Hi Sam, we want to build a programmable bowling machine for cricket clubs, schools and academies, about 40 a year. Batters should read a bowler and not a hole, so it has to show a moving bowler at least 1.2 m tall, with the ball coming out where the hand is. The coach sets line, length, speed and swing from a tablet beside the net.

It bowls standard balls, 72 mm and 160 g, at 15 to 95 mph. The slow end is for small kids, with the machine wheeled closer. Over a 20 m pitch it should cover 3 m either side of the stumps, because clubs will use it for catching too. From 70 mph up it should land a ball anywhere from 10 to 19 m out. Release height must change by at least 400 mm, with the top above 2 m, in under a minute and only with someone beside it in control. We need at least 24 balls between refills and one ball every 10 s. One person (allow 1,000 N) must be able to refill it at any height without fetching a ladder.

It lives in a store with a door 2.05 m high and 1.1 m wide. Two people wheel it over hall floors and mown grass, so keep it under 250 kg and expect a 300 N shove at the top edge of the front. It works indoors, and outside in dry weather with dust and dew. Balls driven straight back at 35 m/s mustn't break the front. It gets one 230 V, 16 A IEC 60309 supply. It needs an emergency stop on the ground and one where the loader stands, with everything still within 5 s. Clubs do their own repairs, so worn parts must come out with hand tools.

# The design

**1. A low door and a high release**

The door allows 2.05 m, yet the ball must leave above 2 m with 24 balls stored near it. So the machine has to rise after it is through the door. I set the release at 1,820 mm lowered and add 450 mm of lift, giving 2,270 mm.

The picture and the throwing head rise together on one carriage. If only the head rose, the ball would leave at 2,270 mm, 240 mm above the screen's fixed top and far from the bowler.

The carriage runs in two folded 3 mm steel channels. Rollers of 93 mm run in a 94 mm track, 915 mm apart in height. I allow 135 kg of moving mass. Hung entirely at the screen's face, 810 mm ahead of the lift, it gives 1,324 N × 0.81 / 0.915 = 1,170 N, or 590 N a roller. Each channel then sees about 540 N m. The weakest place is its foot, where it is cut back to 30 mm and works together with the post behind it: about 76 MPa.

One 2,000 N self-locking screw actuator lifts the carriage, helped by two 400 N gas springs. The screw carries 1,324 − 800 = 524 N plus friction. At 12 mm/s the travel takes 38 s. It moves only while a button on the base is held.

**2. Swing needs three wheels**

Two wheels can turn the ball in one plane only. Three, 120° apart, give swing in any direction through their speed differences.

- The treads leave a 60 mm gap, so a 72 mm ball sinks 6 mm into each. Slots set the gap from 58 to 70 mm for other balls and wear.
- The diameter at the tread's middle is 224 mm. 95 mph (42.5 m/s) needs 3,620 rpm without slip. The 4,500 rpm motors give 52.8 m/s at the tread.
- Squeezing the ball takes an estimated 0.8 kN a wheel. The motor's front bearing is rated for 1.5 kN at the shaft's end, so the wheel sits directly on the shaft.
- Each motor is bolted to a 60 × 16 mm aluminium bar between two 4 mm plates.

**3. Aim about a point just behind the window**

Yaw and pitch cross on the ball's path, 165 mm behind the face. At 10° of yaw the path shifts 29 mm at the window, and at 14° down about 42 mm. A 194 × 188 mm window clears the ball at every combination.

- *Pitch, 1° up to 14° down.* All 42.5 kg of loaded head placed at the feeder's axis would need 42.5 × 9.81 × 0.47 = 196 N m. The 500 N actuator has a lever of at least 431 mm: 215 N m. It pushes 169 mm behind the rear head plate: 85 N m. Bolted only above the plate's notch, its arm would bend the 163 mm beside the notch with about 194 MPa, where the sheet yields. So the arm's foot reaches down past the notch, with its bolts 220 mm apart. That leaves 28 N m or 65 MPa beside the notch, and about 100 MPa at its lower end.
- *Yaw, ±10°.* The yoke's tail slides on a PTFE strip. The loaded head's 196 N m presses it down with about 510 N. At a friction of 0.15 and a radius of 462 mm this is 35 N m, and the spring that takes up pin play adds about 25. The actuator gives 500 × 0.262 = 131 N m.
- Both axes turn in 20 mm flange bearings.

**4. Twenty-eight balls under the door**

The housing's top at 1,985 mm leaves 65 mm below the door, less than one ball, so no rack can lie on it. A rotor behind the wheels holds 14 stacks of two. A single layer of 28 pockets at the same pitch would need a drum nearly 800 mm wide, against the head's 627 mm.

A stripper plate holds the upper ball while the lower one drops. A steel gate narrows the 78 mm bore to 66 mm, so a ball can't roll on to the wheels. The solenoid pusher's collar locks the gate until the pusher starts.

Drum and hood end at 2,030 mm, level with the screen, which leaves 20 mm under the door. A hood 15 mm taller would leave 5 mm, and tyres and welds can vary by more. Balls stand up to 9 mm above the drum's rim; the pockets hold them.

**5. A picture that takes a straight drive**

Twelve LED boards make a field of 640 × 1,320 mm at 20 mm pitch. Over them lies 8 mm clear polycarbonate. A ball at 40 m/s is estimated to bend it 23 mm, and the LEDs lie about 27 mm behind it. Its M8 bolts pass through 11 mm holes, because the sheet grows more than its aluminium rails.

**6. Base and loader**

The base is welded from steel tube, with two foam-filled wheels, a jockey wheel, a braked castor and a levelling foot. The loader stands on a fixed platform at 678 mm. The raised drum's rim is then 1.80 m above their feet; from the ground it would be 2.48 m. The hand rails stand 1,100 mm above the platform, as a loader could topple over rails at 852 mm. Two knee rails on each side leave no gap over 382 mm and pass clear of the base's stop button. The worst bearer carries 1,000 N over 720 mm: 180 N m, about 65 MPa.

**7. Power, leads and stopping**

The control box rides behind the screen, so only three leads cross the lift. Mains and the station lead hang in one clamped loop, and the lift actuator's lead has its own beside the column. The head's leads have slack loops for aiming. Demand is 2,800 W, or about 13 A with the supplies' power factor. A wireless router links the tablet. The controller board has an amplifier for the lift's current shunt, whose voltage is too small to read directly, and clamp diodes against surges on the display's data lines.

Either stop button cuts lift, aim, feeder and pusher at once and makes the drives brake the wheels. Wheel power drops out after 6 s.

**Making, at 40 a year**

- Frames: S235 tube, sawn and drilled, with laser-cut plates, welded and powder coated. Sleeves keep bolts from crushing the tubes.
- Panels, head plates and feeder: 5052 aluminium, laser cut and folded or rolled.
- Laser-cut edges: brushed on both faces before folding or welding, as the long ones could cut a hand.
- Axles, pins and trunnions: turned steel, zinc plated. Rollers and pads: turned acetal.
- Wheel cores: sand-cast A356 with 2° draft, turned and broached. Rubber tyres are vulcanised on.
- Breech, mouth, window liner and wheel guard: PA12 powder printing, which suits their curved shapes at this volume.
- Lid: vacuum-formed ABS.
- Face sheet and film: routed polycarbonate. Motor bars: sawn, milled and tapped 6061 aluminium. LED and controller boards: FR4.
- Bought: motors, drives, actuators, gas springs, bearings, supplies, switchgear, road wheels.

**Assembly and service**

1. Weld and coat the frames; fit the wheels and foot to the base.
2. Lower the carriage into the masts; fit actuator, gas springs, mast stops and platform.
3. Hang the control box; bolt on the deck and set the yoke in its bearings.
4. Pin in the yaw actuator. Build the head apart, lower it into the yoke and pin in the pitch actuator.
5. Fit the screen, then the rear covers.

The rear covers slide off sideways to reach the rear gap bolts; the front ones lie behind the screen and the nose panel. A worn tyre is changed with its core, held by a key and one screw. Roller side play is set with slotted shims in place.

**Check against the brief**

| Target | Verdict |
|---|---|
| Door 2.05 × 1.1 m | Width met: 947 mm. Height 2,030 mm lowered and with the head level, which leaves 20 mm, or 11 mm with balls in the drum; the spread of tyres and welds is to be tested |
| Under 250 kg | A piece-by-piece sum gives 211 kg. To be weighed |
| 15–95 mph, swing | Tread speed is enough; to be tested |
| Line, length, speed and swing from a tablet | Not shown: the router is fitted, but the software that turns them into angles and wheel speeds isn't in the model; to be written and tested |
| 3 m either side | Met: 20 × tan 10° = 3.5 m |
| 10–19 m length from 70 mph | Short end met: 8.3 m at 95 mph from full height, and drag only shortens it. Long end not shown when lowered: 20.9 m at 70 mph, less about 1.4 m for drag at a coefficient of 0.45, leaves half a metre. To be tested; if it falls short, the head must pitch up more than 1° |
| Release height | Met: 450 mm against 400, to 2,270 mm against 2,000, in 38 s against 60 |
| 24 balls, one in 10 s | 28 balls, met; rate to be tested |
| Loader, 1,000 N | The bearers hold it: 65 MPa against S235's 235. The floor sheet's free side edge, the climb and the 1.80 m reach are to be tested |
| Bowler 1.2 m tall | Height met: 1,320 mm. Whether batters can read him on 32 × 66 LEDs, also in daylight, is to be tested |
| Ball from the hand | Missed: the picture ends 18 mm below the window and 120 mm below the level ball path |
| 300 N shove | Missed sideways: raised, the machine tips toward the castor; on its jockey wheel, even lowered. From the front it doesn't tip (744 N m against 211 × 9.81 × 0.83 = 1,718 N m), but its brackets are too weak: about 180 MPa in each top screen bracket, and up to twice that with the shove at a corner, past S235's yield. Stiffen the brackets and the 1.5 mm tube wall that their welds bend, then test |
| 35 m/s hits | To be tested |
| 16 A supply | Met: about 13 A |
| Grass, dust and dew | To be tested; the feeder drum is open at the top and needs a cover that lifts off for refilling and for the door |
| Two stops, still in 5 s | Both fitted; wheels estimated at 3 s, to be tested |
| Hand-tool repair | Met for the aim actuators, held by pins and clips; the head must be propped before the pitch one comes out. The lift actuator shares its pins with the gas springs, which must be unloaded first. Wheels need the head opened: to be tested. Missed for rollers: they need the carriage lifted out of the masts |

Weak spots; all but the slow balls' reach still have to be closed:

- The door leaves 20 mm. Cranking the rear up more than about 25 mm uses it when balls are aboard, and a head left at 14° stands at 2.2 m. The crank needs a stop at 25 mm, and the control must level the head before a move.
- Slow balls fall short: at 40 mph from full height the ball lands at 12.7 m, so the machine must be wheeled closer, for slow catches too.
- Raised, a 363 mm gap opens between apron and screen.
- Raised, a 300 N sideways shove at the top gives 300 × 2.48 = 744 N m. With the weight's centre about 0.5 m behind the face, the line from road wheel to castor is 0.35 m from it: 211 × 9.81 × 0.35 = 724 N m, too little. Lowered, the shove gives 609 N m and the machine stands, but not on its jockey wheel: 211 × 9.81 × 0.24 = 497 N m.
- An arm fits through the ball's window and can reach the wheels. At 14° down the head's front edge closes to 2.6 mm above the yoke, which can trap a finger.
- The screen stands 646 mm above its top brackets, so high hits need testing first.
- The platform is open at the rear, and there is no proper step.

Next, not yet in the model that follows; all hold up its release:

1. Fit fold-out side feet that unlock the lift, and two jockey wheels set wide; work out their reach.
2. Fit a shutter in the mouth that opens only for a ball, and guard the yoke's gap.
3. Close the apron's gap with a sheet that the screen draws up; work out its guides, as a sheet fixed to the screen would reach below the floor when lowered.
4. Add a gate and a step at the platform's rear; work out how they clear the jockey wheel and its cradle.
5. Give the lift actuator its own pins; work out how to hold carriage and gas springs meanwhile.
6. Add LED boards beside the window, up to the ball's path; recheck their supply.
7. Make the roller axles draw inward through the uprights, so that the rollers come out of the masts' open sides with the carriage lowered and its front propped; without them it leans forward.
8. Stiffen the screen's brackets and the tube walls behind them, give the drum its cover and the crank its stop, and write the control software.

design.py (build123d, millimetres) builds the pieces and their assembly, and ends with product, the parts list, where each made piece names the folder of its shop programs. Its other words: bodies: what moves as one, the first standing still; joins: how the copies of a body hold; joints: a tree, each at 0 in the pose drawn; stops: copies that meet at the end of a range; loops: pins that close a linkage; couples: gears, screws, belts and cables; followers: pushed along until they touch; springs: their two ends; cables: drawn only; order: each copy with the way it comes from, and how far; show: about six seconds of the product at work; carries: the load of its use; yearly: how many are made in a year; spec: the ratings, loads, sizes and flows of such a product; drives: what moves each axis; tools: tool points with their payload. Part 1 of 4:

FILE: design.py
"""Programmable cricket bowling machine: a wheeled tower, a lifting carriage with an LED screen, and an aimed three-wheel head.

x runs across the screen, y from its face to the rear, z up. The ball leaves toward -y.
"""

import math
from functools import cache

from build123d import *


SIDES = (-1, 1)
LEFT, RIGHT, FRONT, REAR, DOWN, UP = (-1, 0, 0), (1, 0, 0), (0, -1, 0), (0, 1, 0), (0, 0, -1), (0, 0, 1)
ON_BASE = (Align.CENTER, Align.CENTER, Align.MIN)
UNDER = (Align.CENTER, Align.CENTER, Align.MAX)
CLEAR = {3: 3.4, 4: 4.5, 5: 5.5, 6: 6.6, 8: 9, 10: 11, 16: 17.5}  # clearance holes
PITCH = {3: 0.5, 4: 0.7, 5: 0.8, 6: 1, 8: 1.25, 10: 1.5, 16: 2}
TAPPER, PILOT = 4.8, 3.8  # self-tapping screw and its hole in tube
VENT = 6  # lets a welded tube breathe
TUBE, HALF = 40, 20  # the usual square tube
THIN, WALL, THICK = 1.5, 2, 3  # tube walls
SLEEVE = {6: (6.6, 14), 8: (9, 14), 10: (11, 16), 16: (16.2, 24)}  # bore and hole of the sleeves that keep a bolt from crushing a tube

# Base
BASE_X = 380  # middle of rails, masts and posts
BASE_INSIDE = BASE_X - HALF
RAIL_H, RAIL_TOP = 80, 130
BAR, BAR_Y, BAR_HALF = 50, 115, 460  # front bar
REAR_Y = 1390
RAIL_FRONT = BAR_Y + BAR / 2
RAIL_DRAINS, DRAIN = (890, 1290), 16
ROAD_D, ROAD_W, ROAD_HUB, ROAD_BORE = 260, 85, 75, 20  # 3.00-4 wheel
AXLE_Y, AXLE_Z = -50, ROAD_D / 2
FORK_T, FORK_GAP, FORK_TAB = 8, 105, 25
ROAD_X = BAR_HALF - FORK_GAP / 2
AXLE_TAP = 25
SPACER_D, SPACER_L = 25, (FORK_GAP - ROAD_HUB) / 2
MAST_FRONT, MAST_D, MAST_T, MAST_TOP = 645, 100, 3, 1850
MAST_REAR, MAST_Y = MAST_FRONT + MAST_D, MAST_FRONT + MAST_D / 2
MAST_STEP, MAST_HEEL = 270, 30  # the mast is cut back under its shelf
MAST_WEB = BASE_X + HALF - MAST_T  # inner face
MAST_EYE = (665, 1505)  # y, z of the hole for a service pin under the upper roller; the pin is a tool and is left out
POST_D = 60
SLOT_W, SLOT_H, SLOT_BACK, SLOTS_Z = 12, 60, 13, (195, 745, 1305)
HAND_TOP, HAND_HOLE_Y = 1778, 1090  # 1100 above the platform
KNEE_X, KNEES_Z = BASE_X + 5, (1072, 1410)  # below and above the base station, and clear of its lead
FLOOR_TOP, FLOOR_T = 675, 3  # operator's platform
BEARERS_Y, BEARER_SCREWS_X = (900, 1145, REAR_Y), (-300, -110, 110, 300)
LOW_BAR_Z = 365
CORNER_Y, CORNER_L, CORNER_Z, CORNER_T, CORNER_IN = 1360, 120, 180, 5, 195
CORNER_DROP, CORNER_TAB = 80, 36  # the corner brackets' outer legs
CASTOR_X, CASTOR_D, CASTOR_TRAIL, CASTOR_HOLES, CASTOR_PLATE = -265, 125, 30, (60, 80), 3
FOOT_AT = (320, 1335)
JOCKEY_Y, JOCKEY_TRAIL, JOCKEY_TURN, JOCKEY_BOLT_X, JOCKEY_PLATE = 1335, 35, 60, 45, 6
CRADLE, CRADLE_X, CRADLE_Z = 25, 178, 445  # stowage under the platform
SHELF_Y, SHELF_L, SHELF_T = 1080, 300, 2
APRON_Y, APRON_T, APRON_HALF, APRON_TOP, APRON_LIP = 148, 2, 455, 392, 48
APRON_SCREWS_X, APRON_SCREW_Y = (-430, -220, 0, 220, 430), 120
BUFFER, BUFFER_AT, BUFFER_PLATE = 30, (340, 685), 6
STOP_T, STOP_W, STOP_X, STOP_SCREWS_Z = 8, 30, 378, (1803, 1821)
MAINS_BOX, MAINS_Z, STATION_BOX, STATION_Z = (90, 200, 90), 900, (72, 190, 60), 1240  # behind the right mast post
WALL_LUG, WALL_LUG_T, LEAD_OFF, LEAD_GLAND = 10, 4, -22, 18  # their screws and the glands under them
STATION_STOP, STATION_BUTTONS = -62, (-5, 30, 65)  # stop; reset, raise and lower
BASE_EARTH_AT = (MAST_WEB, 725, 970)
CLAMP, CLAMP_PITCH, CLAMP_RISE, CLAMP_X, TRAILING_D = (40, 20, 20), 24, 11, 250, 9  # for the two leads from base to carriage

# Lift
LIFT, LIFT_STROKE, LIFT_Y = 450, 500, 810  # the travel between the end switches, and all that the actuator has
LIFT_BEAM_W, LUG_T, LUG_RISE, LUG_X = 80, 6, 35, 17.5
LIFT_PINS, LIFT_PIN_D, LIFT_PIN_L = 670, 12, 122  # pin to pin when lowered
LIFT_LOW = RAIL_TOP + LUG_RISE
LIFT_HIGH = LIFT_LOW + LIFT_PINS
STRUT_X, STRUT_EYE = 50, 10  # gas springs
LIFT_SPACER_L = STRUT_X - STRUT_EYE / 2 - LUG_X - LUG_T / 2 - 0.3
LIFT_SPACER_D, LIFT_CLIP_X, LIFT_GROOVE = 20, STRUT_X + STRUT_EYE / 2 + 0.3, (9, 1.2)  # DIN 6799 size 9
ROLLER_D, ROLLER_W, ROLLER_LIP, ROLLER_BORE, ROLLER_THREAD = 93, 24, 4, 40, 32
ROLLER_BEARING, ROLLER_SEAT = (20, 47, 14), 46.92  # 6204, pressed in
ROLLER_GROOVE, CIRCLIP_T = (49.5, 1.85), 1.75  # DIN 472 size 47
ROLLER_X = 370  # the bearing's inner face
SHIM_W, SHIM_SLOT, SHIM_T = 30, 17, 1  # its thickness is picked to set the pads' play in the welded masts
AXLE_FLATS, AXLE_FLATS_FROM, AXLE_FLATS_L = 24, 14, 16  # for a spanner, between upright and mast
PAD_D, PAD_L = 28, MAST_WEB - ROLLER_X - ROLLER_BEARING[2] - 0.3
PAD_RECESS, PAD_FLOOR, PAD_TAP, PAD_WASHER = 19, 4, 16, (6.4, 18, 1.6)
ROLLERS_Z = (400, MAST_TOP - STOP_T - BUFFER - LIFT - ROLLER_D / 2)
ROLLERS_Y = (MAST_REAR - MAST_T - ROLLER_D / 2, MAST_FRONT + MAST_T + ROLLER_D / 2)  # each on the flange that the load presses it to

# Carriage
SIDE_X, FRONT_Y, BACK_Y = 352, 220, 620  # middles of side rails, front uprights and rear rails
SIDE_INSIDE = SIDE_X - HALF
LEVELS = (555, 1232, 1505)
CARRIAGE_TOP = LEVELS[2] + HALF
UPRIGHT_X, UPRIGHT_D, UPRIGHT_TOP = 292, 80, 1578
UPRIGHT_Y = BACK_Y + HALF + UPRIGHT_D / 2
CARRIAGE_BOTTOM = MAST_STEP + BUFFER + BUFFER_PLATE
CLIPS_Z, CLIP_Y = (372, 712, 826, 939), 680
TOP_BEAM_HALF = 345
PUSH_W = 80
ROUTER_Z, POST_SCREW_X = 1320, 25
STOP_STATION_AT = (200, UPRIGHT_Y + HALF, UPRIGHT_TOP + HALF)  # behind the top beam
ROUTER = (250, 40, 124)

# Screen
SCREEN_HALF, SCREEN_BOTTOM, SCREEN_H = 420, 305, 1725
FACE_T, SCREEN_RAIL_T, DIFFUSER_T = 8, 2.5, 0.5  # a ball at 40 m/s bends the face 23, and the LEDs are 27 behind it
SCREEN_RAIL_W, SCREEN_RAIL_D = 75, 124
SCREEN_INSIDE = SCREEN_HALF - SCREEN_RAIL_T
DIFFUSER_HALF, FLANGE_BACK = SCREEN_HALF - SCREEN_RAIL_W - 1, FACE_T + SCREEN_RAIL_T
DISPLAY_FRONT = FLANGE_BACK + 0.5
FACE_BOLT_X, FACE_BOLT_Z, FACE_BOLT_PITCH = 400, 420, 215
WINDOW_W, WINDOW_H, WINDOW_R, WINDOW_Z = 194, 188, 36, 1812
TRAY_Y, TRAY_T, TRAY_LIP = 43, 1.2, 78
TRAY_SCREW_Y, TRAY_SCREWS_Z = 60, (462, 1574)
BRACKET_Y, BRACKETS_Z, BRACKET_T, BRACKET_H = 97, (515, 947, 1384), 4, 50
LINER_WALL, LINER_SCREWS = 3, (108, 60)
LED_PITCH, LED_COLUMNS, LED_ROWS, BOARD_T = 20, 16, 11, 1.6
LED_BOTTOM, LED_HOLES, LED_STANDOFF_L = 380, (120, 80), 6
LED_W, LED_H = LED_PITCH * LED_COLUMNS, LED_PITCH * LED_ROWS
LED_BOARD_Y = TRAY_Y + TRAY_T - LED_STANDOFF_L
LED_PLUG_X, LED_PLUGS_Y = LED_W / 2 - LED_PITCH, {"in": 67, "out": -88}  # data; every plug lies flat on its board
LED_POWER_Y, LED_CHAIN = 50, 3  # 5 V in and out at the outer edge, and the boards on one fuse
TRAY_GLANDS = {name: (x, 340) for name, x in (("left display", -378), ("right display", 378), ("display data", -LED_W / 2 - LED_PLUG_X))}

# Deck and yoke
PIVOT_Y, PIVOT_Z = 165, 1820  # yaw and pitch cross here, on the ball's path
PACKER_T, DECK_H, DECK_REAR = 3, 50, 630
DECK_Z = CARRIAGE_TOP + PACKER_T
DECK_TOP = DECK_Z + DECK_H
DECK_BOLTS_Y = (350, 515)
PIVOT_BEAM_W, PIVOT_BEAM_H, TIE_Y = 60, 80, 550
PIVOT_SLEEVE, PIVOT_SLEEVE_WALL, PIVOT_SLEEVE_HOLE, FLANGE_WASHER = 16, 2.5, 16.25, (10.5, 20, 2)
DECK_FRONT = PIVOT_Y - PIVOT_BEAM_W / 2
SHAFT, FLANGE_BOLTS, FLANGE_T, FLANGE_RING = 20, 90, 12, (2.3, 33.3)  # UCFL204
TRACK_T, TRACK_X, TRACK_L, TRACK_W, TRACK_SCREW, TRACK_SINK = 6, -255, 160, 30, 55, 12.2
YOKE_Z = DECK_TOP + TRACK_T  # underside
YOKE_HALF, ARM_T, ARM_W = 322, 10, 70
TAB_T, TAB_NOSE = 6, 11  # the tabs that the actuators' slotted eyes take
AIM_PIN, AIM_EYE, AIM_SHUT, AIM_STROKE = 8, 20, 235, 130
AIM_CLIP, AIM_GROOVE = AIM_EYE + 0.3, (6, 0.8)  # DIN 6799 size 6
YAW_Y, YAW_Z, YAW_CASE_X, YAW_ROD_X, SPRING_Y = 440, DECK_Z + DECK_H / 2, 108, -192, 478
SPRING_D, SPRING_WIRE, SPRING_FREE, SPRING_COILS = 22, 2.2, 150, 55
SPRING_L = YAW_CASE_X - YAW_ROD_X - 2 * TAB_NOSE
PITCH_X, PITCH_Y, PITCH_LOW, PITCH_HIGH = -272, 614, 1728, 1978
AIM_MOTOR_OFF, AIM_GEARS = 36, 35  # the motor beside the tube; the middle of the gearbox
TAIL_W, TAIL_H = 30, 15  # flat, so that the head's floor stays 25 above it (ISO 13854)
TAIL_X, TAIL_Z, POST_BOLTS_Y = PITCH_X + (TAB_T + TAIL_W) / 2, YOKE_Z + TAIL_H / 2, (596, 620)
YAW_RANGE, PITCH_RANGE = (-10, 10), (-1, 14)  # the aim actuators' end switches are set 1 mm of stroke beyond these

# Head, measured from the pivot
HEAD_HALF, HEAD_LOW, HEAD_HIGH, HEAD_REAR = 313.5, -185, 165, 390
HEAD_MID, HEAD_H = (HEAD_LOW + HEAD_HIGH) / 2, HEAD_HIGH - HEAD_LOW
NIP, CHAMBER, PLATE_T, PLATE_FLANGE = 145, 262, 4, 30
CHAMBER_FRONT, CHAMBER_REAR = NIP - CHAMBER / 2, NIP + CHAMBER / 2
PLATE_FRONT, PLATE_REAR = CHAMBER_FRONT - PLATE_T, CHAMBER_REAR + PLATE_T
WHEEL_D, WHEEL_W, WHEEL_OUT, TREAD_W, TREAD_DIP = 230, 76, 142, 68, 3  # 60 gap: a 72 ball sinks 6 into each 27 tread, with about 0.8 kN
WHEELS = ((270, 90), (30, 150), (150, 210))  # where each stands round the path, and which way its motor points
CORE_D, RIM_T, WEB_T, HUB_D, HUB_L, HUB_RECESS = 170, 6, 8, 46, 46, 28
CORE_WINDOWS, CORE_WINDOW_D, CORE_WINDOW_R, DRAFT = 5, 36, 51, 2
MOTOR_D, MOTOR_L, MOTOR_SHAFT, MOTOR_BOLTS, MOTOR_SPIGOT, KEY, KEY_L = 76, 110, 16, 44, 34, 5, 32
KEYWAY = MOTOR_SHAFT / 2 + 2.3  # DIN 6885
MOUNT_OFF, MOUNT_T, MOUNT_W, MOUNT_TAP = 42, 16, 60, 22
MOUNT_BOLT_X, MOUNT_BOLT_Z, GAP_SET = 18, MOUNT_OFF + MOUNT_T / 2, (-1, 5)  # slots set the gap from 58 to 70, on a plug gauge in the breech
WIDE_WASHER = (8.4, 24, 2)
CHEEK_T, CHEEK_LIP, CHEEK_BOLT_X, CHEEK_BOLT_Z = 3, 34, 294, 130
LID_SCREW_X, LID_SCREWS_Y = 297, (60, 230)
COVER_T, COVER_SEAM, COVER_R = 1.5, 180, 30
COVER_FIXINGS = [(195, -140), (195, 0), (195, 140), (243, -155)]  # y, and z from the head's middle height
COVER_SPLIT, FLOOR_LIP, LIP_SCREWS = 0.5, (36, 30), [(s * 18, 17) for s in SIDES]  # the rear cover's halves meet on a lip of the floor
NOSE_Y, NOSE_HALF, NOSE_SWEEP = -50, 160, 30
MOUTH_D, MOUTH_R, MOUTH_SCREWS, EXIT_D = 170, 94, 10, 110
LID_T, LID_H, LID_HALF, LID_FRONT, LID_REAR, LID_R, LID_ROOT = 3.1, 45, 286, -5, 372, 24, 4  # lid and drum end level with the screen, 20 under the door
TRUNNION_D, TRUNNION_BOLTS_X, TRUNNION_IN, TRUNNION_FLATS, TRUNNION_OUT = 28, (225, 262), 210, HEAD_HALF + 3, 368
GUARD_R, GUARD_HALF, GUARD_T, GUARD_SCREWS = 123, 43, 2.5, (66, 70)
GUARD_Z, TROUGH_R, TROUGH_L, TROUGH_SCREWS = -WHEEL_OUT - GAP_SET[1], 43, 176, (150, 36)  # round the lower wheel and its motor at the widest gap
GLAND_HOLE, GLAND_H = 20.2, 26  # M20
FLOOR_GLANDS = ((205, NIP - 18), (205, NIP + 18), (-205, NIP + 18), (245, NIP))  # three motors and the loom
PLATE_GLANDS = ((-112, -65), (245, -140))  # ball sensor and loom
JUNCTION, JUNCTION_HOLES, JUNCTION_AT = (70, 66, 30), (46, 0), (185, -65)
WAIT_Y, BORE, BREECH_D, BREECH_FRONT, BREECH_BACK, BREECH_WALL = 253, 78, 86, 210, 334, 6
SEAT_R, SEAT_DROP, CHUTE_Y = 37, 8, 297  # the ball waits in a hollow, under the feeder's hole
BREECH_BOLTS, SENSOR_TURN, SENSOR_D, SENSOR_L, SENSOR_FACE, SENSOR_BOSS, SENSOR_WALL = (55, 35), 210, 12, 45, 45, 54, 3
GATE_Y, GATE_Z, GATE_T, GATE_SOLE, GATE_OPEN, KEEL_Z = 280, -55, 5, 9, 12, -68  # the retainer swings on a pin in the breech's keel
PUSH, SOLENOID_D, SOLENOID_L, SOLENOID_BOLTS, TIP_D, TIP_L, TIP_Y, TIP_TAP = 80, 50, 130, 36, 20, 20, 304, 13.5
COLLAR_D, COLLAR_FROM, COLLAR_TO = 30, 5, 13  # on the tip; it locks the retainer

# Feeder: 14 stacks of two balls
FEED_Y, FEED_Z, FEED_T = 470, 67, 3
POCKETS, POCKET_D, POCKET_R, DISC_R = 14, 75, 180, 212
DRUM_R, DRUM_T, DRUM_H, FEED_FLOOR_R = 219, 2, 140, 228
RIM_FLATS = 17  # degrees to each side of the front: the floor's rim is cut back to the drum, clear of the upper tyres as they grow with speed
FEED_TOP = FEED_Z + FEED_T
LOWER_DISC_Z, DISC_GAP, DISC_SPACER_R = FEED_TOP + 33, 70, 120
UPPER_DISC_Z = LOWER_DISC_Z + FEED_T + DISC_GAP
HOME_Z = LOWER_DISC_Z - 5  # the home sensor sees the steel screws under the disc
STRIPPER_Z, STRIPPER_W, STRIPPER_T, STRIPPER_DROP, STRIPPER_PLAY = FEED_TOP + 75, 110, 2, 16, 0.2
DRUM_SLOT, DRUM_SEAM = 15.5, 0.1  # degrees to each side: the stripper's slot, and the gap that is welded
FEED_ARM_X, FEED_ARM_LIP, FEED_BOLT_X, FEED_BOLT_Y, FEED_ARM_BOLTS_Z = 115, 34, 96, 90, (-25, 35)
STOOL_H, STOOL_TOP, STOOL_W, STOOL_BOLT_X = 85, 46, 56, 68
FEED_MOTOR_D, FEED_MOTOR_BOLTS, FEED_SHAFT = 42, 32, 8
FEED_HUB_D, FEED_HUB_L, FEED_HUB_BOLTS = 40, 16, 28
PITCH_ARM_BOLTS = [(PITCH_X + 30, z) for z in (-80, 140)]  # below and above the corner of the rear plate's notch

# Control box
BOX_W, BOX_H, BOX_D, BOX_T, BOX_LIP, BOX_COVER_T = 400, 720, 122, 2, 30, 1
BOX_Y, BOX_Z, BOX_BOLT_X = FRONT_Y + HALF, (LEVELS[0] + LEVELS[1]) / 2, 150
BOX_SCREW_Y, BOX_SCREWS_Z = 19, (-300, 300)
ROOF_LIP, ROOF_GAP = 14, 2
BIG_SUPPLY, BIG_SUPPLY_HOLES, BIG_SUPPLY_AT = (295, 127, 41), (250, 90), (-45, -205)
SUPPLY, SUPPLY_HOLES, SUPPLIES_AT = (215, 115, 30), (150, 50), ((-80, -75), (-80, 55))
DRIVE, DRIVE_HOLES, DRIVES_AT = (143, 80, 35), (130, 0), ((115, -90), (115, 5), (115, 100))
CONTACTOR, CONTACTOR_HOLES, CONTACTORS_AT = (45, 77, 85), (0, 60), ((145, -205), (100, 275))
FUSES, FUSES_HOLES, FUSES_AT, WHEEL_FUSES_AT = (110, 66, 45), (90, 0), (135, 190), (80, -310)
RELAY, RELAY_HOLES, RELAY_AT = (100, 66, 75), (80, 0), (-40, 312)
CONTROLLER, CONTROLLER_AT, STANDOFF_L = (200, 110), (-70, 220), 8
CONTROLLER_POSTS = [(s * x, y) for s in SIDES for x, y in ((94, -49), (94, 49), (34, -10), (34, 49))]
FAN, FAN_T, FAN_HOLES, FAN_HOLE, FAN_AT = 80, 25, 71.5, 4.3, (-50, 70)  # it blows in through the bottom
FILTER_T, FILTER_HOLE, EXIT_AT = 10, 74, (-110, 230)
GLAND_Y = 95
TOP_GLANDS = {name: (x, GLAND_Y, BOX_H / 2) for name, x in (("lift", -165), ("pitch", -125), ("yaw", 0), ("head", 40), ("wheel 3", 80), ("wheel 2", 120), ("wheel 1", 160))}
LOW_GLANDS = {name: (x, GLAND_Y, -BOX_H / 2) for name, x in (("network", -165), ("stop", -125), ("display data", 10), ("left display", 48), ("right display", 86), ("station", 124), ("mains", 162))}
PLUG_ROW = CONTROLLER[1] / 2 - 9
PLUGS = {  # on the controller board: power along one edge, signals along the other
    **{name: (x, -PLUG_ROW) for name, x in (("lift", -74), ("pitch", -50), ("yaw", -26), ("head", 8), ("contactor", 46), ("supply", 74))},
    **{name: (x, PLUG_ROW - 4) for name, x in (("network", -72), ("station", -46), ("fan", -24), ("relay", -12), ("drives", 46), ("display", 70))},
}


# ---------------------------------------------------------------- helpers


def facing(point, way):
    """The place at point whose z axis points that way."""
    return Plane(origin=point, z_dir=way).location


def pattern(across, along):
    """The corners of a rectangle about the origin, or the ends of a line."""
    return sorted({(a * across / 2, b * along / 2) for a in SIDES for b in SIDES})


def ring(radius, count, start=0):
    return [(radius * math.cos(a), radius * math.sin(a)) for a in (math.radians(start + 360 * k / count) for k in range(count))]


def across(points, y=0):
    return [(x, y, z) for x, z in points]


def flat(points, z=0):
    return [(x, y, z) for x, y in points]


def drill(points, way, d, depth):
    """Holes from each point, that way."""
    with Locations(*[facing(p, way) for p in points]):
        Cylinder(d / 2, depth, align=ON_BASE, mode=Mode.SUBTRACT)


def pierce(points, way, d, length=200):
    """Holes to both sides of each point."""
    with Locations(*[facing(p, way) for p in points]):
        Cylinder(d / 2, length, mode=Mode.SUBTRACT)


def hollow_section(plane, w, h, wall):
    """EN 10219 tube."""
    with BuildSketch(plane) as section:
        RectangleRounded(w, h, 2 * wall)
        RectangleRounded(w - 2 * wall, h - 2 * wall, wall, mode=Mode.SUBTRACT)
    return section.sketch


def outline(plane, corners):
    """A polygon whose corners (u, v, radius) may be rounded."""
    with BuildSketch(plane) as shape:
        Polygon(*[c[:2] for c in corners], align=None)
        for u, v, radius in (c for c in corners if len(c) > 2):
            fillet(shape.vertices().sort_by_distance((u, v, 0))[0], radius)
    return shape.sketch


def folded(plane, points, t, r=None):
    """The section of a folded sheet: one face runs through points, the metal lies to their left, r is the inside radius."""
    r, path = r or t, [Vector(*p) for p in points]
    ways = [(b - a).normalized() for a, b in zip(path, path[1:])]
    lefts = [Vector(-w.Y, w.X) for w in ways]
    mitres = [lefts[0], *((a + b) / (1 + a.dot(b)) for a, b in zip(lefts, lefts[1:])), lefts[-1]]
    back = [p + m * t for p, m in zip(path, mitres)]
    turns = [None, *(a.cross(b).Z > 0 for a, b in zip(ways, ways[1:])), None]
    near = [(p.X, p.Y) if left is None else (p.X, p.Y, r + t * left) for p, left in zip(path, turns)]
    far = [(p.X, p.Y) if left is None else (p.X, p.Y, r + t * (not left)) for p, left in zip(back, turns)]
    return outline(plane, near + far[::-1])


def turned(points):
    """The half section (radius, z) of a round piece."""
    return outline(Plane.XZ, points)


def hex_socket(top, across, depth):
    with BuildSketch(Plane.XY.offset(top)) as socket:
        RegularPolygon(across / 2, 6, major_radius=False)
    extrude(socket.sketch, amount=-depth, mode=Mode.SUBTRACT)


# ---------------------------------------------------------------- standard parts

BUTTON = {3: (5.7, 1.65, 2), 4: (7.6, 2.2, 2.5), 5: (9.5, 2.75, 3), 6: (10.5, 3.3, 4), 8: (14, 4.4, 5), 10: (17.5, 5.5, 6)}  # ISO 7380
CAP = {3: (5.5, 2.5), 4: (7, 3), 5: (8.5, 4), 6: (10, 5), 8: (13, 6)}  # ISO 4762
HEXAGON = {3: (5.5, 2, 2.4, 4), 4: (7, 2.8, 3.2, 5), 5: (8, 3.5, 4.7, 6.2), 6: (10, 4, 5.2, 7), 8: (13, 5.3, 6.8, 9.2), 10: (16, 6.4, 8.4, 11.4), 16: (24, 10, 14.8, 19.6)}  # flats, head, nut, lock nut
CLINCH = {4: (5.4, 7.9, 2), 5: (6.4, 8.7, 2), 6: (8.7, 11, 4), 8: (10.5, 12.7, 5.5)}  # shank, body, height
STANDOFF_D = 4.2


@cache
def make_button_screw(d, length):
    head, high, key = BUTTON[d]
    with BuildPart() as screw:
        with BuildSketch(Plane.XZ):
            with BuildLine():
                Polyline((0.2 * head + 0.3, high), (0, high), (0, -length), (d / 2 - 0.5, -length), (d / 2, 0.5 - length), (d / 2, 0), (head / 2, 0), (head / 2, 0.15 * high))
                RadiusArc((head / 2, 0.15 * high), (0.2 * head + 0.3, high), -0.55 * head)
            make_face()
        revolve(axis=Axis.Z)
        hex_socket(high, key * 0.9, 0.6 * high)
    return screw.part


@cache
def make_cap_screw(d, length):
    with BuildPart() as screw:
        Cylinder(CAP[d][0] / 2, d, align=ON_BASE)
        Cylinder(d / 2, length, align=UNDER)
        hex_socket(d, CAP[d][1], 0.55 * d)
    return screw.part


@cache
def make_hex_bolt(d, length):
    with BuildPart() as bolt:
        with BuildSketch():
            RegularPolygon(HEXAGON[d][0] / 2, 6, major_radius=False)
        extrude(amount=HEXAGON[d][1])
        Cylinder(d / 2, length, align=UNDER)
    return bolt.part


@cache
def make_sunk_screw(d, length):
    with BuildPart() as screw:
        Cone(d / 2, 1.12 * d, 0.62 * d, align=UNDER)
        Cylinder(d / 2, length, align=UNDER)
        hex_socket(0, BUTTON[d][2], 0.4 * d)
    return screw.part


@cache
def make_tapping_screw(d, length):
    with BuildPart() as screw:
        revolve(turned([(0, -length), (0.1 * d, -length), (d / 2, 0.8 * d - length), (d / 2, 0), (0.95 * d, 0), (0.95 * d, 0.48 * d), (0.63 * d, 0.83 * d), (0, 0.83 * d)]), Axis.Z)
        with Locations((0, 0, 0.83 * d)):
            Box(d, 0.2 * d, 0.7 * d, mode=Mode.SUBTRACT)
            Box(0.2 * d, d, 0.7 * d, mode=Mode.SUBTRACT)
    return screw.part


@cache
def make_set_screw(d, length):
    with BuildPart() as screw:
        revolve(turned([(0, -length), (0.4 * d, -length), (d / 2, 0.1 * d - length), (d / 2, 0), (0, 0)]), Axis.Z)
        hex_socket(0, d / 2, 0.4 * d)
    return screw.part


@cache
def make_nut(d, lock=True):
    flats, _, high, over = HEXAGON[d]
    with BuildPart() as nut:
        with BuildSketch():
            RegularPolygon(flats / 2, 6, major_radius=False)
        extrude(amount=high)
        if lock:
            with Locations((0, 0, high)):
                Cone(0.47 * flats, 0.4 * flats, over - high, align=ON_BASE)
        pierce([(0, 0, 0)], UP, d)
    return nut.part


@cache
def make_washer(bore, d, t):
    with BuildPart() as washer:
        Cylinder(d / 2, t, align=ON_BASE)
        pierce([(0, 0, 0)], UP, bore)
    return washer.part


@cache
def make_clinch_nut(d):  # the knurl and undercut into which the sheet flows are not drawn
    shank, body, high = CLINCH[d]
    with BuildPart() as nut:
        Cylinder(body / 2, high, align=ON_BASE)
        Cylinder(shank / 2, 0.9, align=UNDER)
        pierce([(0, 0, 0)], UP, d)
    return nut.part


@cache
def make_e_clip(groove, d, t):
    with BuildPart() as clip:
        with BuildSketch():
            Circle(d / 2)
            Circle(groove / 2, mode=Mode.SUBTRACT)
            Rectangle(d, 0.85 * groove, align=(Align.MIN, Align.CENTER), mode=Mode.SUBTRACT)
        extrude(amount=t)
    return clip.part


@cache
def make_bore_circlip():
    """DIN 472, as it lies in its groove; it thins toward its lugs."""
    r = ROLLER_GROOVE[0] / 2
    with BuildPart() as clip:
        with BuildSketch():
            Circle(r)
            with Locations((0, -0.9)):
                Circle(r - 3.5, mode=Mode.SUBTRACT)
            with Locations(*[(s * 6.4, 3.9 - r) for s in SIDES]):
                Circle(2.75)
                Circle(1.25, mode=Mode.SUBTRACT)
            Rectangle(7.2, 2 * r, align=(Align.CENTER, Align.MAX), mode=Mode.SUBTRACT)
            Circle(r, mode=Mode.INTERSECT)
        extrude(amount=CIRCLIP_T)
    return clip.part


@cache
def make_ball_bearing_ring(outer):
    bore, d, wide = ROLLER_BEARING
    return make_washer(28.7, d, wide) if outer else make_washer(bore, 28.6, wide)


# ---------------------------------------------------------------- base


def make_base_rail():
    with BuildPart() as rail:
        extrude(hollow_section(Plane.XZ, TUBE, RAIL_H, THIN), amount=REAR_Y - HALF - RAIL_FRONT, dir=REAR)
        drill([(0, y - RAIL_FRONT, RAIL_H / 2) for y in RAIL_DRAINS], DOWN, DRAIN, 2 * WALL)
    return rail.part


def make_front_bar():
    with BuildPart() as bar:
        extrude(hollow_section(Plane.YZ, BAR, BAR, WALL), amount=BAR_HALF, both=True)
        drill([(x, APRON_SCREW_Y - BAR_Y, BAR / 2) for x in APRON_SCREWS_X], DOWN, PILOT, 2 * WALL)
        drill([(0, 0, -BAR / 2)], UP, VENT, 2 * WALL)
    return bar.part


def fork_cheek(reach):
    """About the axle; it reaches back to the front bar."""
    low, top = RAIL_TOP - BAR - AXLE_Z, RAIL_TOP - AXLE_Z
    with BuildPart() as cheek:
        extrude(outline(Plane.YZ, [(-FORK_TAB, low, 4), (reach, low), (reach, top), (FORK_TAB, top, 4), (FORK_TAB, FORK_TAB, 4), (-FORK_TAB, FORK_TAB, 4)]), amount=FORK_T / 2, both=True)
        pierce([(0, 0, 0)], RIGHT, CLEAR[10])
    return cheek.part


def make_outer_fork_cheek():
    return fork_cheek(BAR_Y + BAR / 2 - AXLE_Y)


def make_inner_fork_cheek():
    return fork_cheek(BAR_Y - BAR / 2 - AXLE_Y)


def make_road_axle():
    with BuildPart() as axle:
        Cylinder((ROAD_BORE - 0.05) / 2, FORK_GAP, align=ON_BASE)
        chamfer(axle.edges().filter_by(GeomType.CIRCLE), 0.5)
        drill([(0, 0, 0)], UP, 10, AXLE_TAP)
        drill([(0, 0, FORK_GAP)], DOWN, 10, AXLE_TAP)
    return axle.part


def sleeve(bore, d, length):
    with BuildPart() as piece:
        Cylinder(d / 2, length, align=ON_BASE)
        chamfer(piece.edges().filter_by(GeomType.CIRCLE), 0.5)
        pierce([(0, 0, 0)], UP, bore)
    return piece.part


def crush_sleeve(bolt, length):
    """Welded in, flush with both walls of its tube."""
    bore, hole = SLEEVE[bolt]
    return sleeve(bore, hole - 0.1, length)


def make_jockey_sleeve():
    return crush_sleeve(10, TUBE)


def make_roller_sleeve():
    return crush_sleeve(16, TUBE)


def make_rail_sleeve():
    return crush_sleeve(8, TUBE)


def make_small_sleeve():
    return crush_sleeve(6, TUBE)


def make_deck_sleeve():
    return crush_sleeve(8, DECK_H)


def make_track_sleeve():
    return crush_sleeve(6, DECK_H)


def make_road_spacer():
    return sleeve(ROAD_BORE + 0.2, SPACER_D, SPACER_L)


@cache
def make_road_hub():
    """Both bearings and the tube between them."""
    with BuildPart() as hub:
        Cylinder(12.5, ROAD_HUB)
        with Locations(*[(0, 0, s * (ROAD_HUB / 2 - 8)) for s in SIDES]):
            Cylinder(23.45, 14)
        pierce([(0, 0, 0)], UP, ROAD_BORE)
    return hub.part


@cache
def make_road_rim():
    with BuildPart() as rim:
        half = [(21.5, 0), (21.5, 22.4), (23.5, 22.4), (23.5, 36.5), (27, 36.5), (29, 18), (46, 18), (52, 33), (61, 33), (61, 30), (55, 30), (55, 0)]
        revolve(turned(half[1:-1] + [(r, -z) for r, z in half[-2:0:-1]]), Axis.Z)
    return rim.part


@cache
def make_road_tyre():
    with BuildPart() as tyre:
        half = [(55, 30), (61, 30), (61, 33), (72, ROAD_W / 2, 12), (ROAD_D / 2, ROAD_W / 2, 28)]
        revolve(turned(half + [(c[0], -c[1], *c[2:]) for c in half[::-1]]), Axis.Z)
    return tyre.part


def make_lift_beam():
    with BuildPart() as beam:
        extrude(hollow_section(Plane.YZ, LIFT_BEAM_W, TUBE, WALL), amount=BASE_INSIDE, both=True)
        drill([(BASE_INSIDE - 60, 0, -HALF)], UP, VENT, 2 * WALL)
    return beam.part


def make_lift_lug():
    """About its pin."""
    with BuildPart() as lug:
        extrude(outline(Plane.YZ, [(-HALF, -LUG_RISE), (HALF, -LUG_RISE), (HALF, 18, 16), (-HALF, 18, 16)]), amount=LUG_T / 2, both=True)
        pierce([(0, 0, 0)], RIGHT, LIFT_PIN_D + 0.3)
    return lug.part


def make_left_mast():
    """A channel that opens inward; z from the floor, y from the middle of the track."""
    with BuildPart() as mast:
        d = MAST_D / 2
        extrude(folded(Plane.XY.offset(RAIL_TOP), [(HALF, d), (-HALF, d), (-HALF, -d), (HALF, -d)], MAST_T), amount=MAST_TOP - RAIL_TOP, dir=UP)
        extrude(outline(Plane.YZ, [(-MAST_D, 0), (d - MAST_HEEL, 0), (d - MAST_HEEL, MAST_STEP), (-MAST_D, MAST_STEP)]), amount=TUBE, both=True, mode=Mode.SUBTRACT)
        pierce([(-HALF, MAST_EYE[0] - MAST_Y, MAST_EYE[1])], RIGHT, 12, 10)
        pierce([(BASE_X - STOP_X, d, z) for z in STOP_SCREWS_Z], REAR, CLEAR[6], 10)
    return mast.part


def make_right_mast():
    with BuildPart() as mast:
        add(mirror(make_left_mast(), Plane.YZ, mode=Mode.PRIVATE))
        pierce([(HALF, BASE_EARTH_AT[1] - MAST_Y, BASE_EARTH_AT[2])], RIGHT, CLEAR[4], 10)
    return mast.part


WALL_SCREWS = [(BASE_X, MAST_REAR + POST_D, z + s * (size[1] / 2 + WALL_LUG)) for size, z in ((MAINS_BOX, MAINS_Z), (STATION_BOX, STATION_Z)) for s in SIDES]


def make_mast_post():
    with BuildPart() as post:
        extrude(hollow_section(Plane.XY, TUBE, POST_D, THIN), amount=HAND_TOP - TUBE - RAIL_TOP)
        with BuildSketch(Plane.YZ):
            with Locations(*[(SLOT_BACK - POST_D / 2, z - RAIL_TOP) for z in SLOTS_Z]):
                SlotOverall(SLOT_H, SLOT_W, rotation=90)
        extrude(amount=TUBE, both=True, mode=Mode.SUBTRACT)
        drill([(0, POST_D / 2, z - RAIL_TOP) for _, _, z in WALL_SCREWS], FRONT, PILOT, 2 * THIN)
    return post.part


def make_buffer_shelf():
    """About its buffer; the mast's web is at -x."""
    web, front, rear = BUFFER_AT[0] - MAST_WEB, MAST_FRONT - BUFFER_AT[1], MAST_REAR - MAST_T - BUFFER_AT[1]
    with BuildPart() as shelf:
        extrude(outline(Plane.XY, [(web, front), (HALF, front, 20), (HALF, HALF, 10), (-HALF, rear), (web + 4, rear), (web, rear - 4)]), amount=BUFFER_PLATE / 2, both=True)
        pierce([(0, 0, 0)], UP, CLEAR[8])
    return shelf.part


def make_rubber_buffer():
    with BuildPart() as buffer:
        Cylinder(BUFFER / 2, BUFFER, align=ON_BASE)
        drill([(0, 0, 0)], UP, 8, 12)
    return buffer.part


def make_mast_stop():
    """y from the middle of the track, z from the mast's top."""
    rear = MAST_D / 2 - MAST_T
    with BuildPart() as stop:
        extrude(folded(Plane.YZ, [(rear, -56), (rear, 0), (-18, 0)], STOP_T, 1.5 * STOP_T), amount=STOP_W / 2, both=True)
        pierce([(0, 0, 0)], UP, CLEAR[8], 20)
        pierce([(0, rear, z - MAST_TOP) for z in STOP_SCREWS_Z], REAR, 6, 20)
    return stop.part


def make_rear_post():
    high = HAND_TOP - RAIL_TOP + RAIL_H
    with BuildPart() as post:
        extrude(hollow_section(Plane.XY, TUBE, TUBE, THIN), amount=high + 1)
        split(bisect_by=Plane((0, 0, high - HALF), z_dir=(0, 1, -1)))
    return post.part


def make_hand_rail():
    long = REAR_Y - MAST_REAR
    with BuildPart() as rail:
        extrude(hollow_section(Plane.XZ, TUBE, TUBE, THIN), amount=long + HALF + 1, dir=REAR)
        split(bisect_by=Plane((0, long, 0), z_dir=(0, -1, 1)))
        pierce([(0, HAND_HOLE_Y - MAST_REAR, 0)], RIGHT, DRAIN)
    return rail.part


def lengthwise_rail(length):
    """Square tube from y = 0 rearward."""
    with BuildPart() as rail:
        extrude(hollow_section(Plane.XZ, TUBE, TUBE, THIN), amount=length, dir=REAR)
        drill([(0, HALF + 10, -HALF)], UP, VENT, 2 * THIN)
    return rail.part


def crosswise_rail(half, wall=THIN):
    """Square tube to both sides of x = 0."""
    with BuildPart() as rail:
        extrude(hollow_section(Plane.YZ, TUBE, TUBE, wall), amount=half, both=True)
        drill([(half - HALF - 10, 0, -HALF)], UP, VENT, 2 * wall)
    return rail.part


def make_platform_rail():
    return lengthwise_rail(REAR_Y - HALF - MAST_REAR - POST_D)


def make_knee_rail():
    with BuildPart() as rail:
        extrude(hollow_section(Plane.XZ, CRADLE, CRADLE, THIN), amount=REAR_Y - HALF - MAST_REAR - POST_D, dir=REAR)
        drill([(0, HALF + 10, -CRADLE / 2)], UP, VENT, 2 * THIN)
    return rail.part


def make_platform_bearer():
    with BuildPart() as bearer:
        add(crosswise_rail(BASE_INSIDE))
        drill([(x, 0, HALF) for x in BEARER_SCREWS_X], DOWN, PILOT, 2 * THIN)
        drill([(CLAMP_X, -HALF, 0)], REAR, PILOT, 2 * THIN)
    return bearer.part


def make_jockey_bar():
    with BuildPart() as bar:
        add(crosswise_rail(BASE_INSIDE, WALL))
        pierce([(s * JOCKEY_BOLT_X, 0, 0) for s in SIDES], REAR, SLEEVE[10][1])
    return bar.part


def make_platform():
    with BuildPart() as plate:
        with BuildSketch():
            RectangleRounded(2 * BASE_INSIDE - 10, BEARERS_Y[2] - BEARERS_Y[0] + TUBE, 10)
        extrude(amount=FLOOR_T)
        pierce([(x, y - BEARERS_Y[1], 0) for y in BEARERS_Y for x in BEARER_SCREWS_X], UP, CLEAR[5])
    return plate.part


def corner_bracket(holes, d):
    """For the left corner; x from the machine's middle, z from its underside. One leg rises to the jockey bar, the other lies on the rear post."""
    outer = CORNER_T - BASE_INSIDE
    with BuildPart() as bracket:
        extrude(folded(Plane.XZ, [(outer, -CORNER_DROP), (outer, 0), (-CORNER_IN, 0), (-CORNER_IN, LOW_BAR_Z - HALF - CORNER_Z)], CORNER_T), amount=CORNER_L / 2, both=True)
        pierce([(x, y, 0) for x, y in holes], UP, d, 20)
    return bracket.part


def make_castor_bracket():
    """Its outer leg is as wide as the post's flat, and is welded along the post's corners."""
    with BuildPart() as bracket:
        add(corner_bracket([(CASTOR_X + x, y) for x, y in pattern(*CASTOR_HOLES)], CLEAR[8]))
        with Locations(*[(-BASE_INSIDE, REAR_Y - CORNER_Y + s * (CORNER_TAB + CORNER_L) / 2, 0) for s in SIDES]):
            Box(5 * CORNER_T, CORNER_L, 3 * CORNER_DROP, mode=Mode.SUBTRACT)
    return bracket.part


def make_foot_bracket():
    """Its outer leg is welded to the base rail too."""
    return corner_bracket([(-FOOT_AT[0], CORNER_Y - FOOT_AT[1])], CLEAR[16])


def make_castor_plate():
    with BuildPart() as plate:
        with BuildSketch():
            RectangleRounded(85, 100, 8)
        extrude(amount=-CASTOR_PLATE)
        Cylinder(32, 16, align=UNDER)
        pierce([(x, y, 0) for x, y in pattern(*CASTOR_HOLES)], UP, CLEAR[8])
    return plate.part


def make_castor_fork():
    axle = CASTOR_D / 2 - CORNER_Z
    with BuildPart() as fork:
        extrude(outline(Plane.YZ, [(-32, -16.1), (-30, -45), (CASTOR_TRAIL - 12, axle - 14, 8), (CASTOR_TRAIL + 15, axle - 14, 10), (40, -16.1)]), amount=25, both=True)
        with Locations((0, 0, -20)):
            Box(44.4, 200, 200, align=UNDER, mode=Mode.SUBTRACT)
        with Locations((0, 55, -36)):
            Box(50, 46, 4)  # brake pedal
        with Locations(facing((0, CASTOR_TRAIL, axle), RIGHT)):
            Cylinder(5, 58)
    return fork.part


def make_castor_wheel():
    with BuildPart() as wheel:
        Cylinder(CASTOR_D / 2, 37)
        fillet(wheel.edges().filter_by(GeomType.CIRCLE), 8)
        Cylinder(14, 44)
        pierce([(0, 0, 0)], UP, 10.1)
    return wheel.part


def make_levelling_foot():
    with BuildPart() as foot:
        revolve(turned([(0, 0), (35, 0), (35, 8), (14, 18), (12, 32), (8, 32), (8, 215), (0, 215)]), Axis.Z)
    return foot.part


def make_jockey_tube():
    """Outer tube with its clamp plate and crank; z from the floor."""
    plate = REAR_Y - HALF - JOCKEY_Y
    with BuildPart() as tube:
        revolve(turned([(20.1, 315), (24, 315), (24, 560), (7, 560), (7, 590), (0, 590), (0, 480), (22.1, 480), (22.1, 469.8), (20.1, 469.8)]), Axis.Z)
        with Locations((0, plate - JOCKEY_PLATE / 2, LOW_BAR_Z)):
            Box(120, JOCKEY_PLATE, 70)
        with Locations((0, 26, LOW_BAR_Z)):
            Box(30, 8, 70)
        pierce([(s * JOCKEY_BOLT_X, plate, LOW_BAR_Z) for s in SIDES], REAR, CLEAR[10], 20)
        with Locations((40, 0, 580)):
            Box(100, 14, 6)
        with Locations((82, 0, 583)):
            Cylinder(13, 40, align=ON_BASE)
    return tube.part


def make_jockey_leg():
    with BuildPart() as leg:
        extrude(outline(Plane.YZ, [(-25, 290), (JOCKEY_TRAIL - 20, AXLE_Z - 18, 10), (JOCKEY_TRAIL + 20, AXLE_Z - 18, 10), (35, 290)]), amount=54, both=True)
        with Locations((0, 0, 282)):
            Box(98, 200, 200, align=UNDER, mode=Mode.SUBTRACT)
        with Locations((0, 0, 290)):
            Cylinder(20, 189.9, align=ON_BASE)
        with Locations((0, 0, 469.9)):
            Cylinder(22, 10, align=ON_BASE)  # thrust collar
        with Locations(facing((0, JOCKEY_TRAIL, AXLE_Z), RIGHT)):
            Cylinder(12.5, 116)
            with Locations(*[(0, 0, s * (ROAD_HUB / 2 - 8)) for s in SIDES]):
                Cylinder(23.45, 14)
    return leg.part


def make_cradle_hanger():
    with BuildPart() as hanger:
        extrude(hollow_section(Plane.XY, CRADLE, CRADLE, THIN), amount=FLOOR_TOP - TUBE - CRADLE_Z)
        drill([(0, CRADLE / 2, 30)], FRONT, VENT, 2 * THIN)
    return hanger.part


def make_cradle_runner():
    with BuildPart() as runner:
        extrude(hollow_section(Plane.XZ, CRADLE, CRADLE, THIN), amount=(BEARERS_Y[2] - BEARERS_Y[0] + CRADLE) / 2, both=True)
        drill([(0, SHELF_Y - BEARERS_Y[1] + s * (SHELF_L / 2 - 20), CRADLE / 2) for s in SIDES], DOWN, PILOT, 2 * THIN)
    return runner.part


def make_stowage_shelf():
    with BuildPart() as shelf:
        with BuildSketch():
            RectangleRounded(2 * CRADLE_X + CRADLE, SHELF_L, 6)
        extrude(amount=SHELF_T)
        pierce([(x, y, 0) for x, y in pattern(2 * CRADLE_X, SHELF_L - 40)], UP, CLEAR[5])
    return shelf.part


def make_apron():
    """From the heel of its fold."""
    high = APRON_TOP - RAIL_TOP
    with BuildPart() as apron:
        extrude(folded(Plane.YZ, [(-APRON_LIP, 0), (0, 0), (0, high)], APRON_T), amount=APRON_HALF, both=True)
        extrude(outline(Plane.XZ, [(-APRON_HALF, -1), (APRON_HALF, -1), (APRON_HALF, high, 20), (-APRON_HALF, high, 20)]), amount=APRON_LIP + 1, both=True, mode=Mode.INTERSECT)
        pierce([(x, APRON_SCREW_Y - APRON_Y, 0) for x in APRON_SCREWS_X], UP, CLEAR[5], 10)
    return apron.part


def wall_box(size):
    """It stands on z = 0, with a lug above and below, and a gland in its lower side, at +y."""
    with BuildPart() as box:
        Box(*size, align=ON_BASE)
        fillet(box.edges().filter_by(Axis.Z), 6)
        with BuildSketch():
            SlotCenterToCenter(size[1] + 2 * WALL_LUG, 18, rotation=90)
        extrude(amount=WALL_LUG_T)
        with Locations(facing((LEAD_OFF, size[1] / 2, size[2] / 2), REAR)):
            Cylinder(10, LEAD_GLAND, align=ON_BASE)
        pierce(flat(pattern(0, size[1] + 2 * WALL_LUG)), UP, CLEAR[5], 2 * WALL_LUG_T)
    return box.part


def make_mains_inlet():  # IEC 60309, 16 A
    w, _, deep = MAINS_BOX
    with BuildPart() as inlet:
        add(wall_box(MAINS_BOX))
        with Locations((0, 35, deep)):
            Cylinder(24, 6, align=ON_BASE)
            Box(12, 46, 22, align=ON_BASE)  # the isolator's handle
        with Locations((0, -50, deep)):
            Box(46, 60, 8, align=ON_BASE)  # flap over the breaker
        with Locations(facing((w / 2, 45, deep / 2), RIGHT)):
            Cylinder(24, 42, align=ON_BASE)
        drill([(w / 2 + 42, 45, deep / 2)], LEFT, 43.5, 37)
    return inlet.part


def make_base_station():
    return wall_box(STATION_BOX)


def make_station_button():
    with BuildPart() as button:
        revolve(turned([(0, 0), (14.5, 0), (14.5, 11), (12, 11), (12, 9), (0, 9)]), Axis.Z)
    return button.part


def make_cable_clamp():
    with BuildPart() as clamp:
        Box(*CLAMP, align=ON_BASE)
        pierce(flat(pattern(CLAMP_PITCH, 0), CLAMP_RISE), REAR, TRAILING_D)
        pierce([(0, 0, 0)], UP, CLEAR[5])
    return clamp.part

# ---------------------------------------------------------------- carriage and lift


def make_rear_upright():
    with BuildPart() as upright:
        extrude(hollow_section(Plane.XY, TUBE, UPRIGHT_D, THIN), amount=UPRIGHT_TOP - CARRIAGE_BOTTOM)
        pierce([(0, y - UPRIGHT_Y, z - CARRIAGE_BOTTOM) for y, z in zip(ROLLERS_Y, ROLLERS_Z)], RIGHT, SLEEVE[16][1])
        pierce([(0, CLIP_Y - UPRIGHT_Y - 15, z - CARRIAGE_BOTTOM) for z in CLIPS_Z], RIGHT, PILOT)
    return upright.part


def make_carriage_foot():
    with BuildPart() as foot:
        reach = UPRIGHT_X - BASE_INSIDE + 4
        extrude(outline(Plane.XY, [(reach, -UPRIGHT_D / 2, 15), (HALF, -UPRIGHT_D / 2, 4), (HALF, UPRIGHT_D / 2, 4), (reach, UPRIGHT_D / 2, 15)]), amount=BUFFER_PLATE / 2, both=True)
        pierce([(0, 0, 0)], UP, 8)  # drain
    return foot.part


def make_front_upright():
    with BuildPart() as upright:
        extrude(hollow_section(Plane.XY, TUBE, TUBE, THIN), amount=CARRIAGE_TOP - SCREEN_BOTTOM)
    return upright.part


def make_side_rail():
    """About its middle; the hole in its side looks outward on the lowest rails."""
    with BuildPart() as rail:
        extrude(hollow_section(Plane.XZ, TUBE, TUBE, THIN), amount=(BACK_Y - FRONT_Y) / 2, both=True)
        drill([(-HALF, 0, 0)], RIGHT, DRAIN, 2 * THIN)
    return rail.part


def make_deck_rail():
    with BuildPart() as rail:
        add(lengthwise_rail(BACK_Y - FRONT_Y))
        pierce([(0, y - FRONT_Y - HALF, 0) for y in DECK_BOLTS_Y], UP, SLEEVE[8][1])
    return rail.part


def make_cross_rail():
    return crosswise_rail(SIDE_INSIDE)


def make_box_rail():
    with BuildPart() as rail:
        add(make_cross_rail())
        pierce([(s * BOX_BOLT_X, 0, 0) for s in SIDES], REAR, SLEEVE[6][1])
    return rail.part


def make_top_beam():
    with BuildPart() as beam:
        extrude(hollow_section(Plane.YZ, TUBE, TUBE, THIN), amount=TOP_BEAM_HALF, both=True)
        pierce([(STOP_STATION_AT[0] + s * POST_SCREW_X, 0, 0) for s in SIDES], REAR, SLEEVE[6][1])
    return beam.part


def make_post_arm():
    return lengthwise_rail(LIFT_Y - BACK_Y - TUBE)


def make_push_post():
    low = LIFT_HIGH + LUG_RISE
    with BuildPart() as post:
        extrude(hollow_section(Plane.XY, PUSH_W, TUBE, WALL), amount=CARRIAGE_TOP - low)
        pierce([(s * POST_SCREW_X, 0, ROUTER_Z - low) for s in SIDES], REAR, SLEEVE[6][1])
    return post.part


def make_screen_bracket():
    """For the left side, about its bolt."""
    step, bend = SCREEN_INSIDE - SIDE_X, SCREEN_RAIL_D - BRACKET_Y + 4
    with BuildPart() as bracket:
        extrude(folded(Plane.XY, [(step, FRONT_Y - HALF - BRACKET_Y), (step, bend), (0, bend), (0, -16)], BRACKET_T), amount=BRACKET_H / 2, both=True)
        pierce([(0, 0, 0)], RIGHT, CLEAR[8], 20)
    return bracket.part


def make_roller_axle():
    """z = 0 is the shoulder on the shim; the journal points to +z."""
    stand, journal = ROLLER_X - UPRIGHT_X - HALF - SHIM_T, ROLLER_BEARING[0] / 2
    end = stand + ROLLER_BEARING[2] - 0.2
    with BuildPart() as axle:
        revolve(turned([(0, -66), (6.8, -66), (8, -64.8), (8, 0), (13.5, 0), (14, 0.5), (14, stand - 0.5), (13.5, stand), (journal, stand), (journal, end - 0.5), (journal - 0.5, end), (0, end)]), Axis.Z)
        drill([(0, 0, end)], DOWN, 6, PAD_TAP)
        with Locations(*[(0, s * (AXLE_FLATS / 2 + 5), AXLE_FLATS_FROM) for s in SIDES]):
            Box(40, 10, AXLE_FLATS_L, align=ON_BASE, mode=Mode.SUBTRACT)
    return axle.part


def make_roller_shim():
    """Slotted, so that it drops over the axle in place once the nut is slack."""
    with BuildPart() as shim:
        with BuildSketch(Plane.YZ):
            RectangleRounded(SHIM_W, SHIM_W, 3)
            with Locations((0, -SHIM_W / 2)):
                SlotCenterToCenter(SHIM_W, SHIM_SLOT, rotation=90, mode=Mode.SUBTRACT)
        extrude(amount=SHIM_T / 2, both=True)
    return shim.part


def make_guide_roller():
    """z = 0 is the floor of the bearing's seat."""
    r, seat, top = ROLLER_D / 2, ROLLER_SEAT / 2, ROLLER_W - ROLLER_LIP
    with BuildPart() as roller:
        revolve(turned([(ROLLER_BORE / 2, -ROLLER_LIP), (r - 1, -ROLLER_LIP), (r, 1 - ROLLER_LIP), (r, top - 1), (r - 1, top), (seat + 0.5, top), (seat, top - 0.5), (seat, 0), (ROLLER_BORE / 2, 0)]), Axis.Z)
        drill([(0, 0, ROLLER_BEARING[2])], UP, *ROLLER_GROOVE)
    return roller.part


def make_side_pad():
    with BuildPart() as pad:
        Cylinder(PAD_D / 2, PAD_L, align=ON_BASE)
        chamfer(pad.edges().sort_by(Axis.Z)[-1], 1)
        pierce([(0, 0, 0)], UP, CLEAR[6])
        drill([(0, 0, PAD_L)], DOWN, PAD_RECESS, PAD_L - PAD_FLOOR)
    return pad.part


def make_lift_pin():
    with BuildPart() as pin:
        Cylinder(LIFT_PIN_D / 2, LIFT_PIN_L)
        chamfer(pin.edges().filter_by(GeomType.CIRCLE), 1)
        with Locations(*[facing((0, 0, s * LIFT_CLIP_X), (0, 0, s)) for s in SIDES]):
            add(make_washer(LIFT_GROOVE[0], 2 * LIFT_PIN_D, LIFT_GROOVE[1]), mode=Mode.SUBTRACT)
    return pin.part


def make_lift_spacer():
    return sleeve(LIFT_PIN_D + 0.2, LIFT_SPACER_D, LIFT_SPACER_L)


def make_lift_actuator_case():
    """The rear pin lies along x; the motor is at -y."""
    with BuildPart() as case:
        with BuildSketch(Plane.XY.offset(22)):
            with Locations((0, -27)):
                SlotCenterToCenter(54, 58, rotation=90)
        extrude(amount=50)
        fillet(case.edges().filter_by(Plane.XY), 3)
        extrude(outline(Plane.YZ, [(-14, 24), (-14, -14, 13), (14, -14, 13), (14, 24)]), amount=14, both=True)
        with Locations((0, 0, 70)):
            Cylinder(22.5, LIFT_PINS - 110, align=ON_BASE)
        with Locations((0, -54, 70)):
            Cylinder(26, 120, align=ON_BASE)
        drill([(0, 0, 72)], UP, 28.2, LIFT_PINS)
        pierce([(0, 0, 0)], RIGHT, LIFT_PIN_D + 0.1, 40)
    return case.part


def make_lift_actuator_rod():
    with BuildPart() as rod:
        with Locations((0, 0, 74)):
            Cylinder(14, LIFT_PINS - 60, align=ON_BASE)
        chamfer(rod.edges().sort_by(Axis.Z)[-1], 2)
        pierce([(0, 0, LIFT_PINS)], RIGHT, LIFT_PIN_D + 0.1)
    return rod.part


def strut_eye():
    with Locations(facing((0, 0, 0), RIGHT)):
        Cylinder(11, STRUT_EYE)
    pierce([(0, 0, 0)], RIGHT, LIFT_PIN_D + 0.1)


def make_gas_spring_rod():
    with BuildPart() as rod:
        Cylinder(4.95, LIFT_PINS - 60, align=ON_BASE)
        strut_eye()
    return rod.part


def make_gas_spring_tube():
    """About its eye, hanging down."""
    with BuildPart() as tube:
        Cylinder(4.5, 24, align=UNDER)
        strut_eye()
        with Locations((0, 0, -22)):
            Cylinder(11, LIFT_PINS - 110, align=UNDER)
        drill([(0, 0, -40)], DOWN, 10.1, LIFT_PINS)
    return tube.part


def make_cable_clip():
    """A saddle for a tie; it lies on z = 0. The ties, here and along the frame, are not drawn"""
    with BuildPart() as clip:
        with BuildSketch():
            RectangleRounded(22, 14, 3)
        extrude(amount=3)
        pierce([(0, 0, 0)], UP, 5)
    return clip.part


# ---------------------------------------------------------------- screen (z from the floor)

FACE_BOLTS = [(s * FACE_BOLT_X, 0, FACE_BOLT_Z + k * FACE_BOLT_PITCH) for s in SIDES for k in range(8)]
LED_BOARDS = [(s * LED_W / 2, LED_BOARD_Y, LED_BOTTOM + (k + 0.5) * LED_H) for s in SIDES for k in range(6)]
LED_FIXINGS = [(x + u, y, z + v) for x, y, z in LED_BOARDS for u, v in pattern(2 * LED_HOLES[0], 2 * LED_HOLES[1])]
LINER_FIXINGS = [(u, TRAY_Y + TRAY_T, WINDOW_Z + v) for u, v in pattern(2 * LINER_SCREWS[0], 2 * LINER_SCREWS[1])]


def window(more=0):
    with BuildSketch(Plane.XZ) as opening:
        with Locations((0, WINDOW_Z)):
            RectangleRounded(WINDOW_W + 2 * more, WINDOW_H + 2 * more, WINDOW_R + more)
    return opening.sketch


def screen_sheet(half, t):
    with BuildPart() as sheet:
        top = SCREEN_BOTTOM + SCREEN_H
        extrude(outline(Plane.XZ, [(-half, SCREEN_BOTTOM, 5), (half, SCREEN_BOTTOM, 5), (half, top, 5), (-half, top, 5)]), amount=t, dir=REAR)
        extrude(window(), amount=t, dir=REAR, mode=Mode.SUBTRACT)
    return sheet.part


def make_face_sheet():
    with BuildPart() as sheet:
        add(screen_sheet(SCREEN_HALF, FACE_T))
        pierce(FACE_BOLTS, REAR, CLEAR[10])  # oversize, for expansion
    return sheet.part


def make_diffuser():
    """Opal film; it comes off with the face."""
    return screen_sheet(DIFFUSER_HALF, DIFFUSER_T)
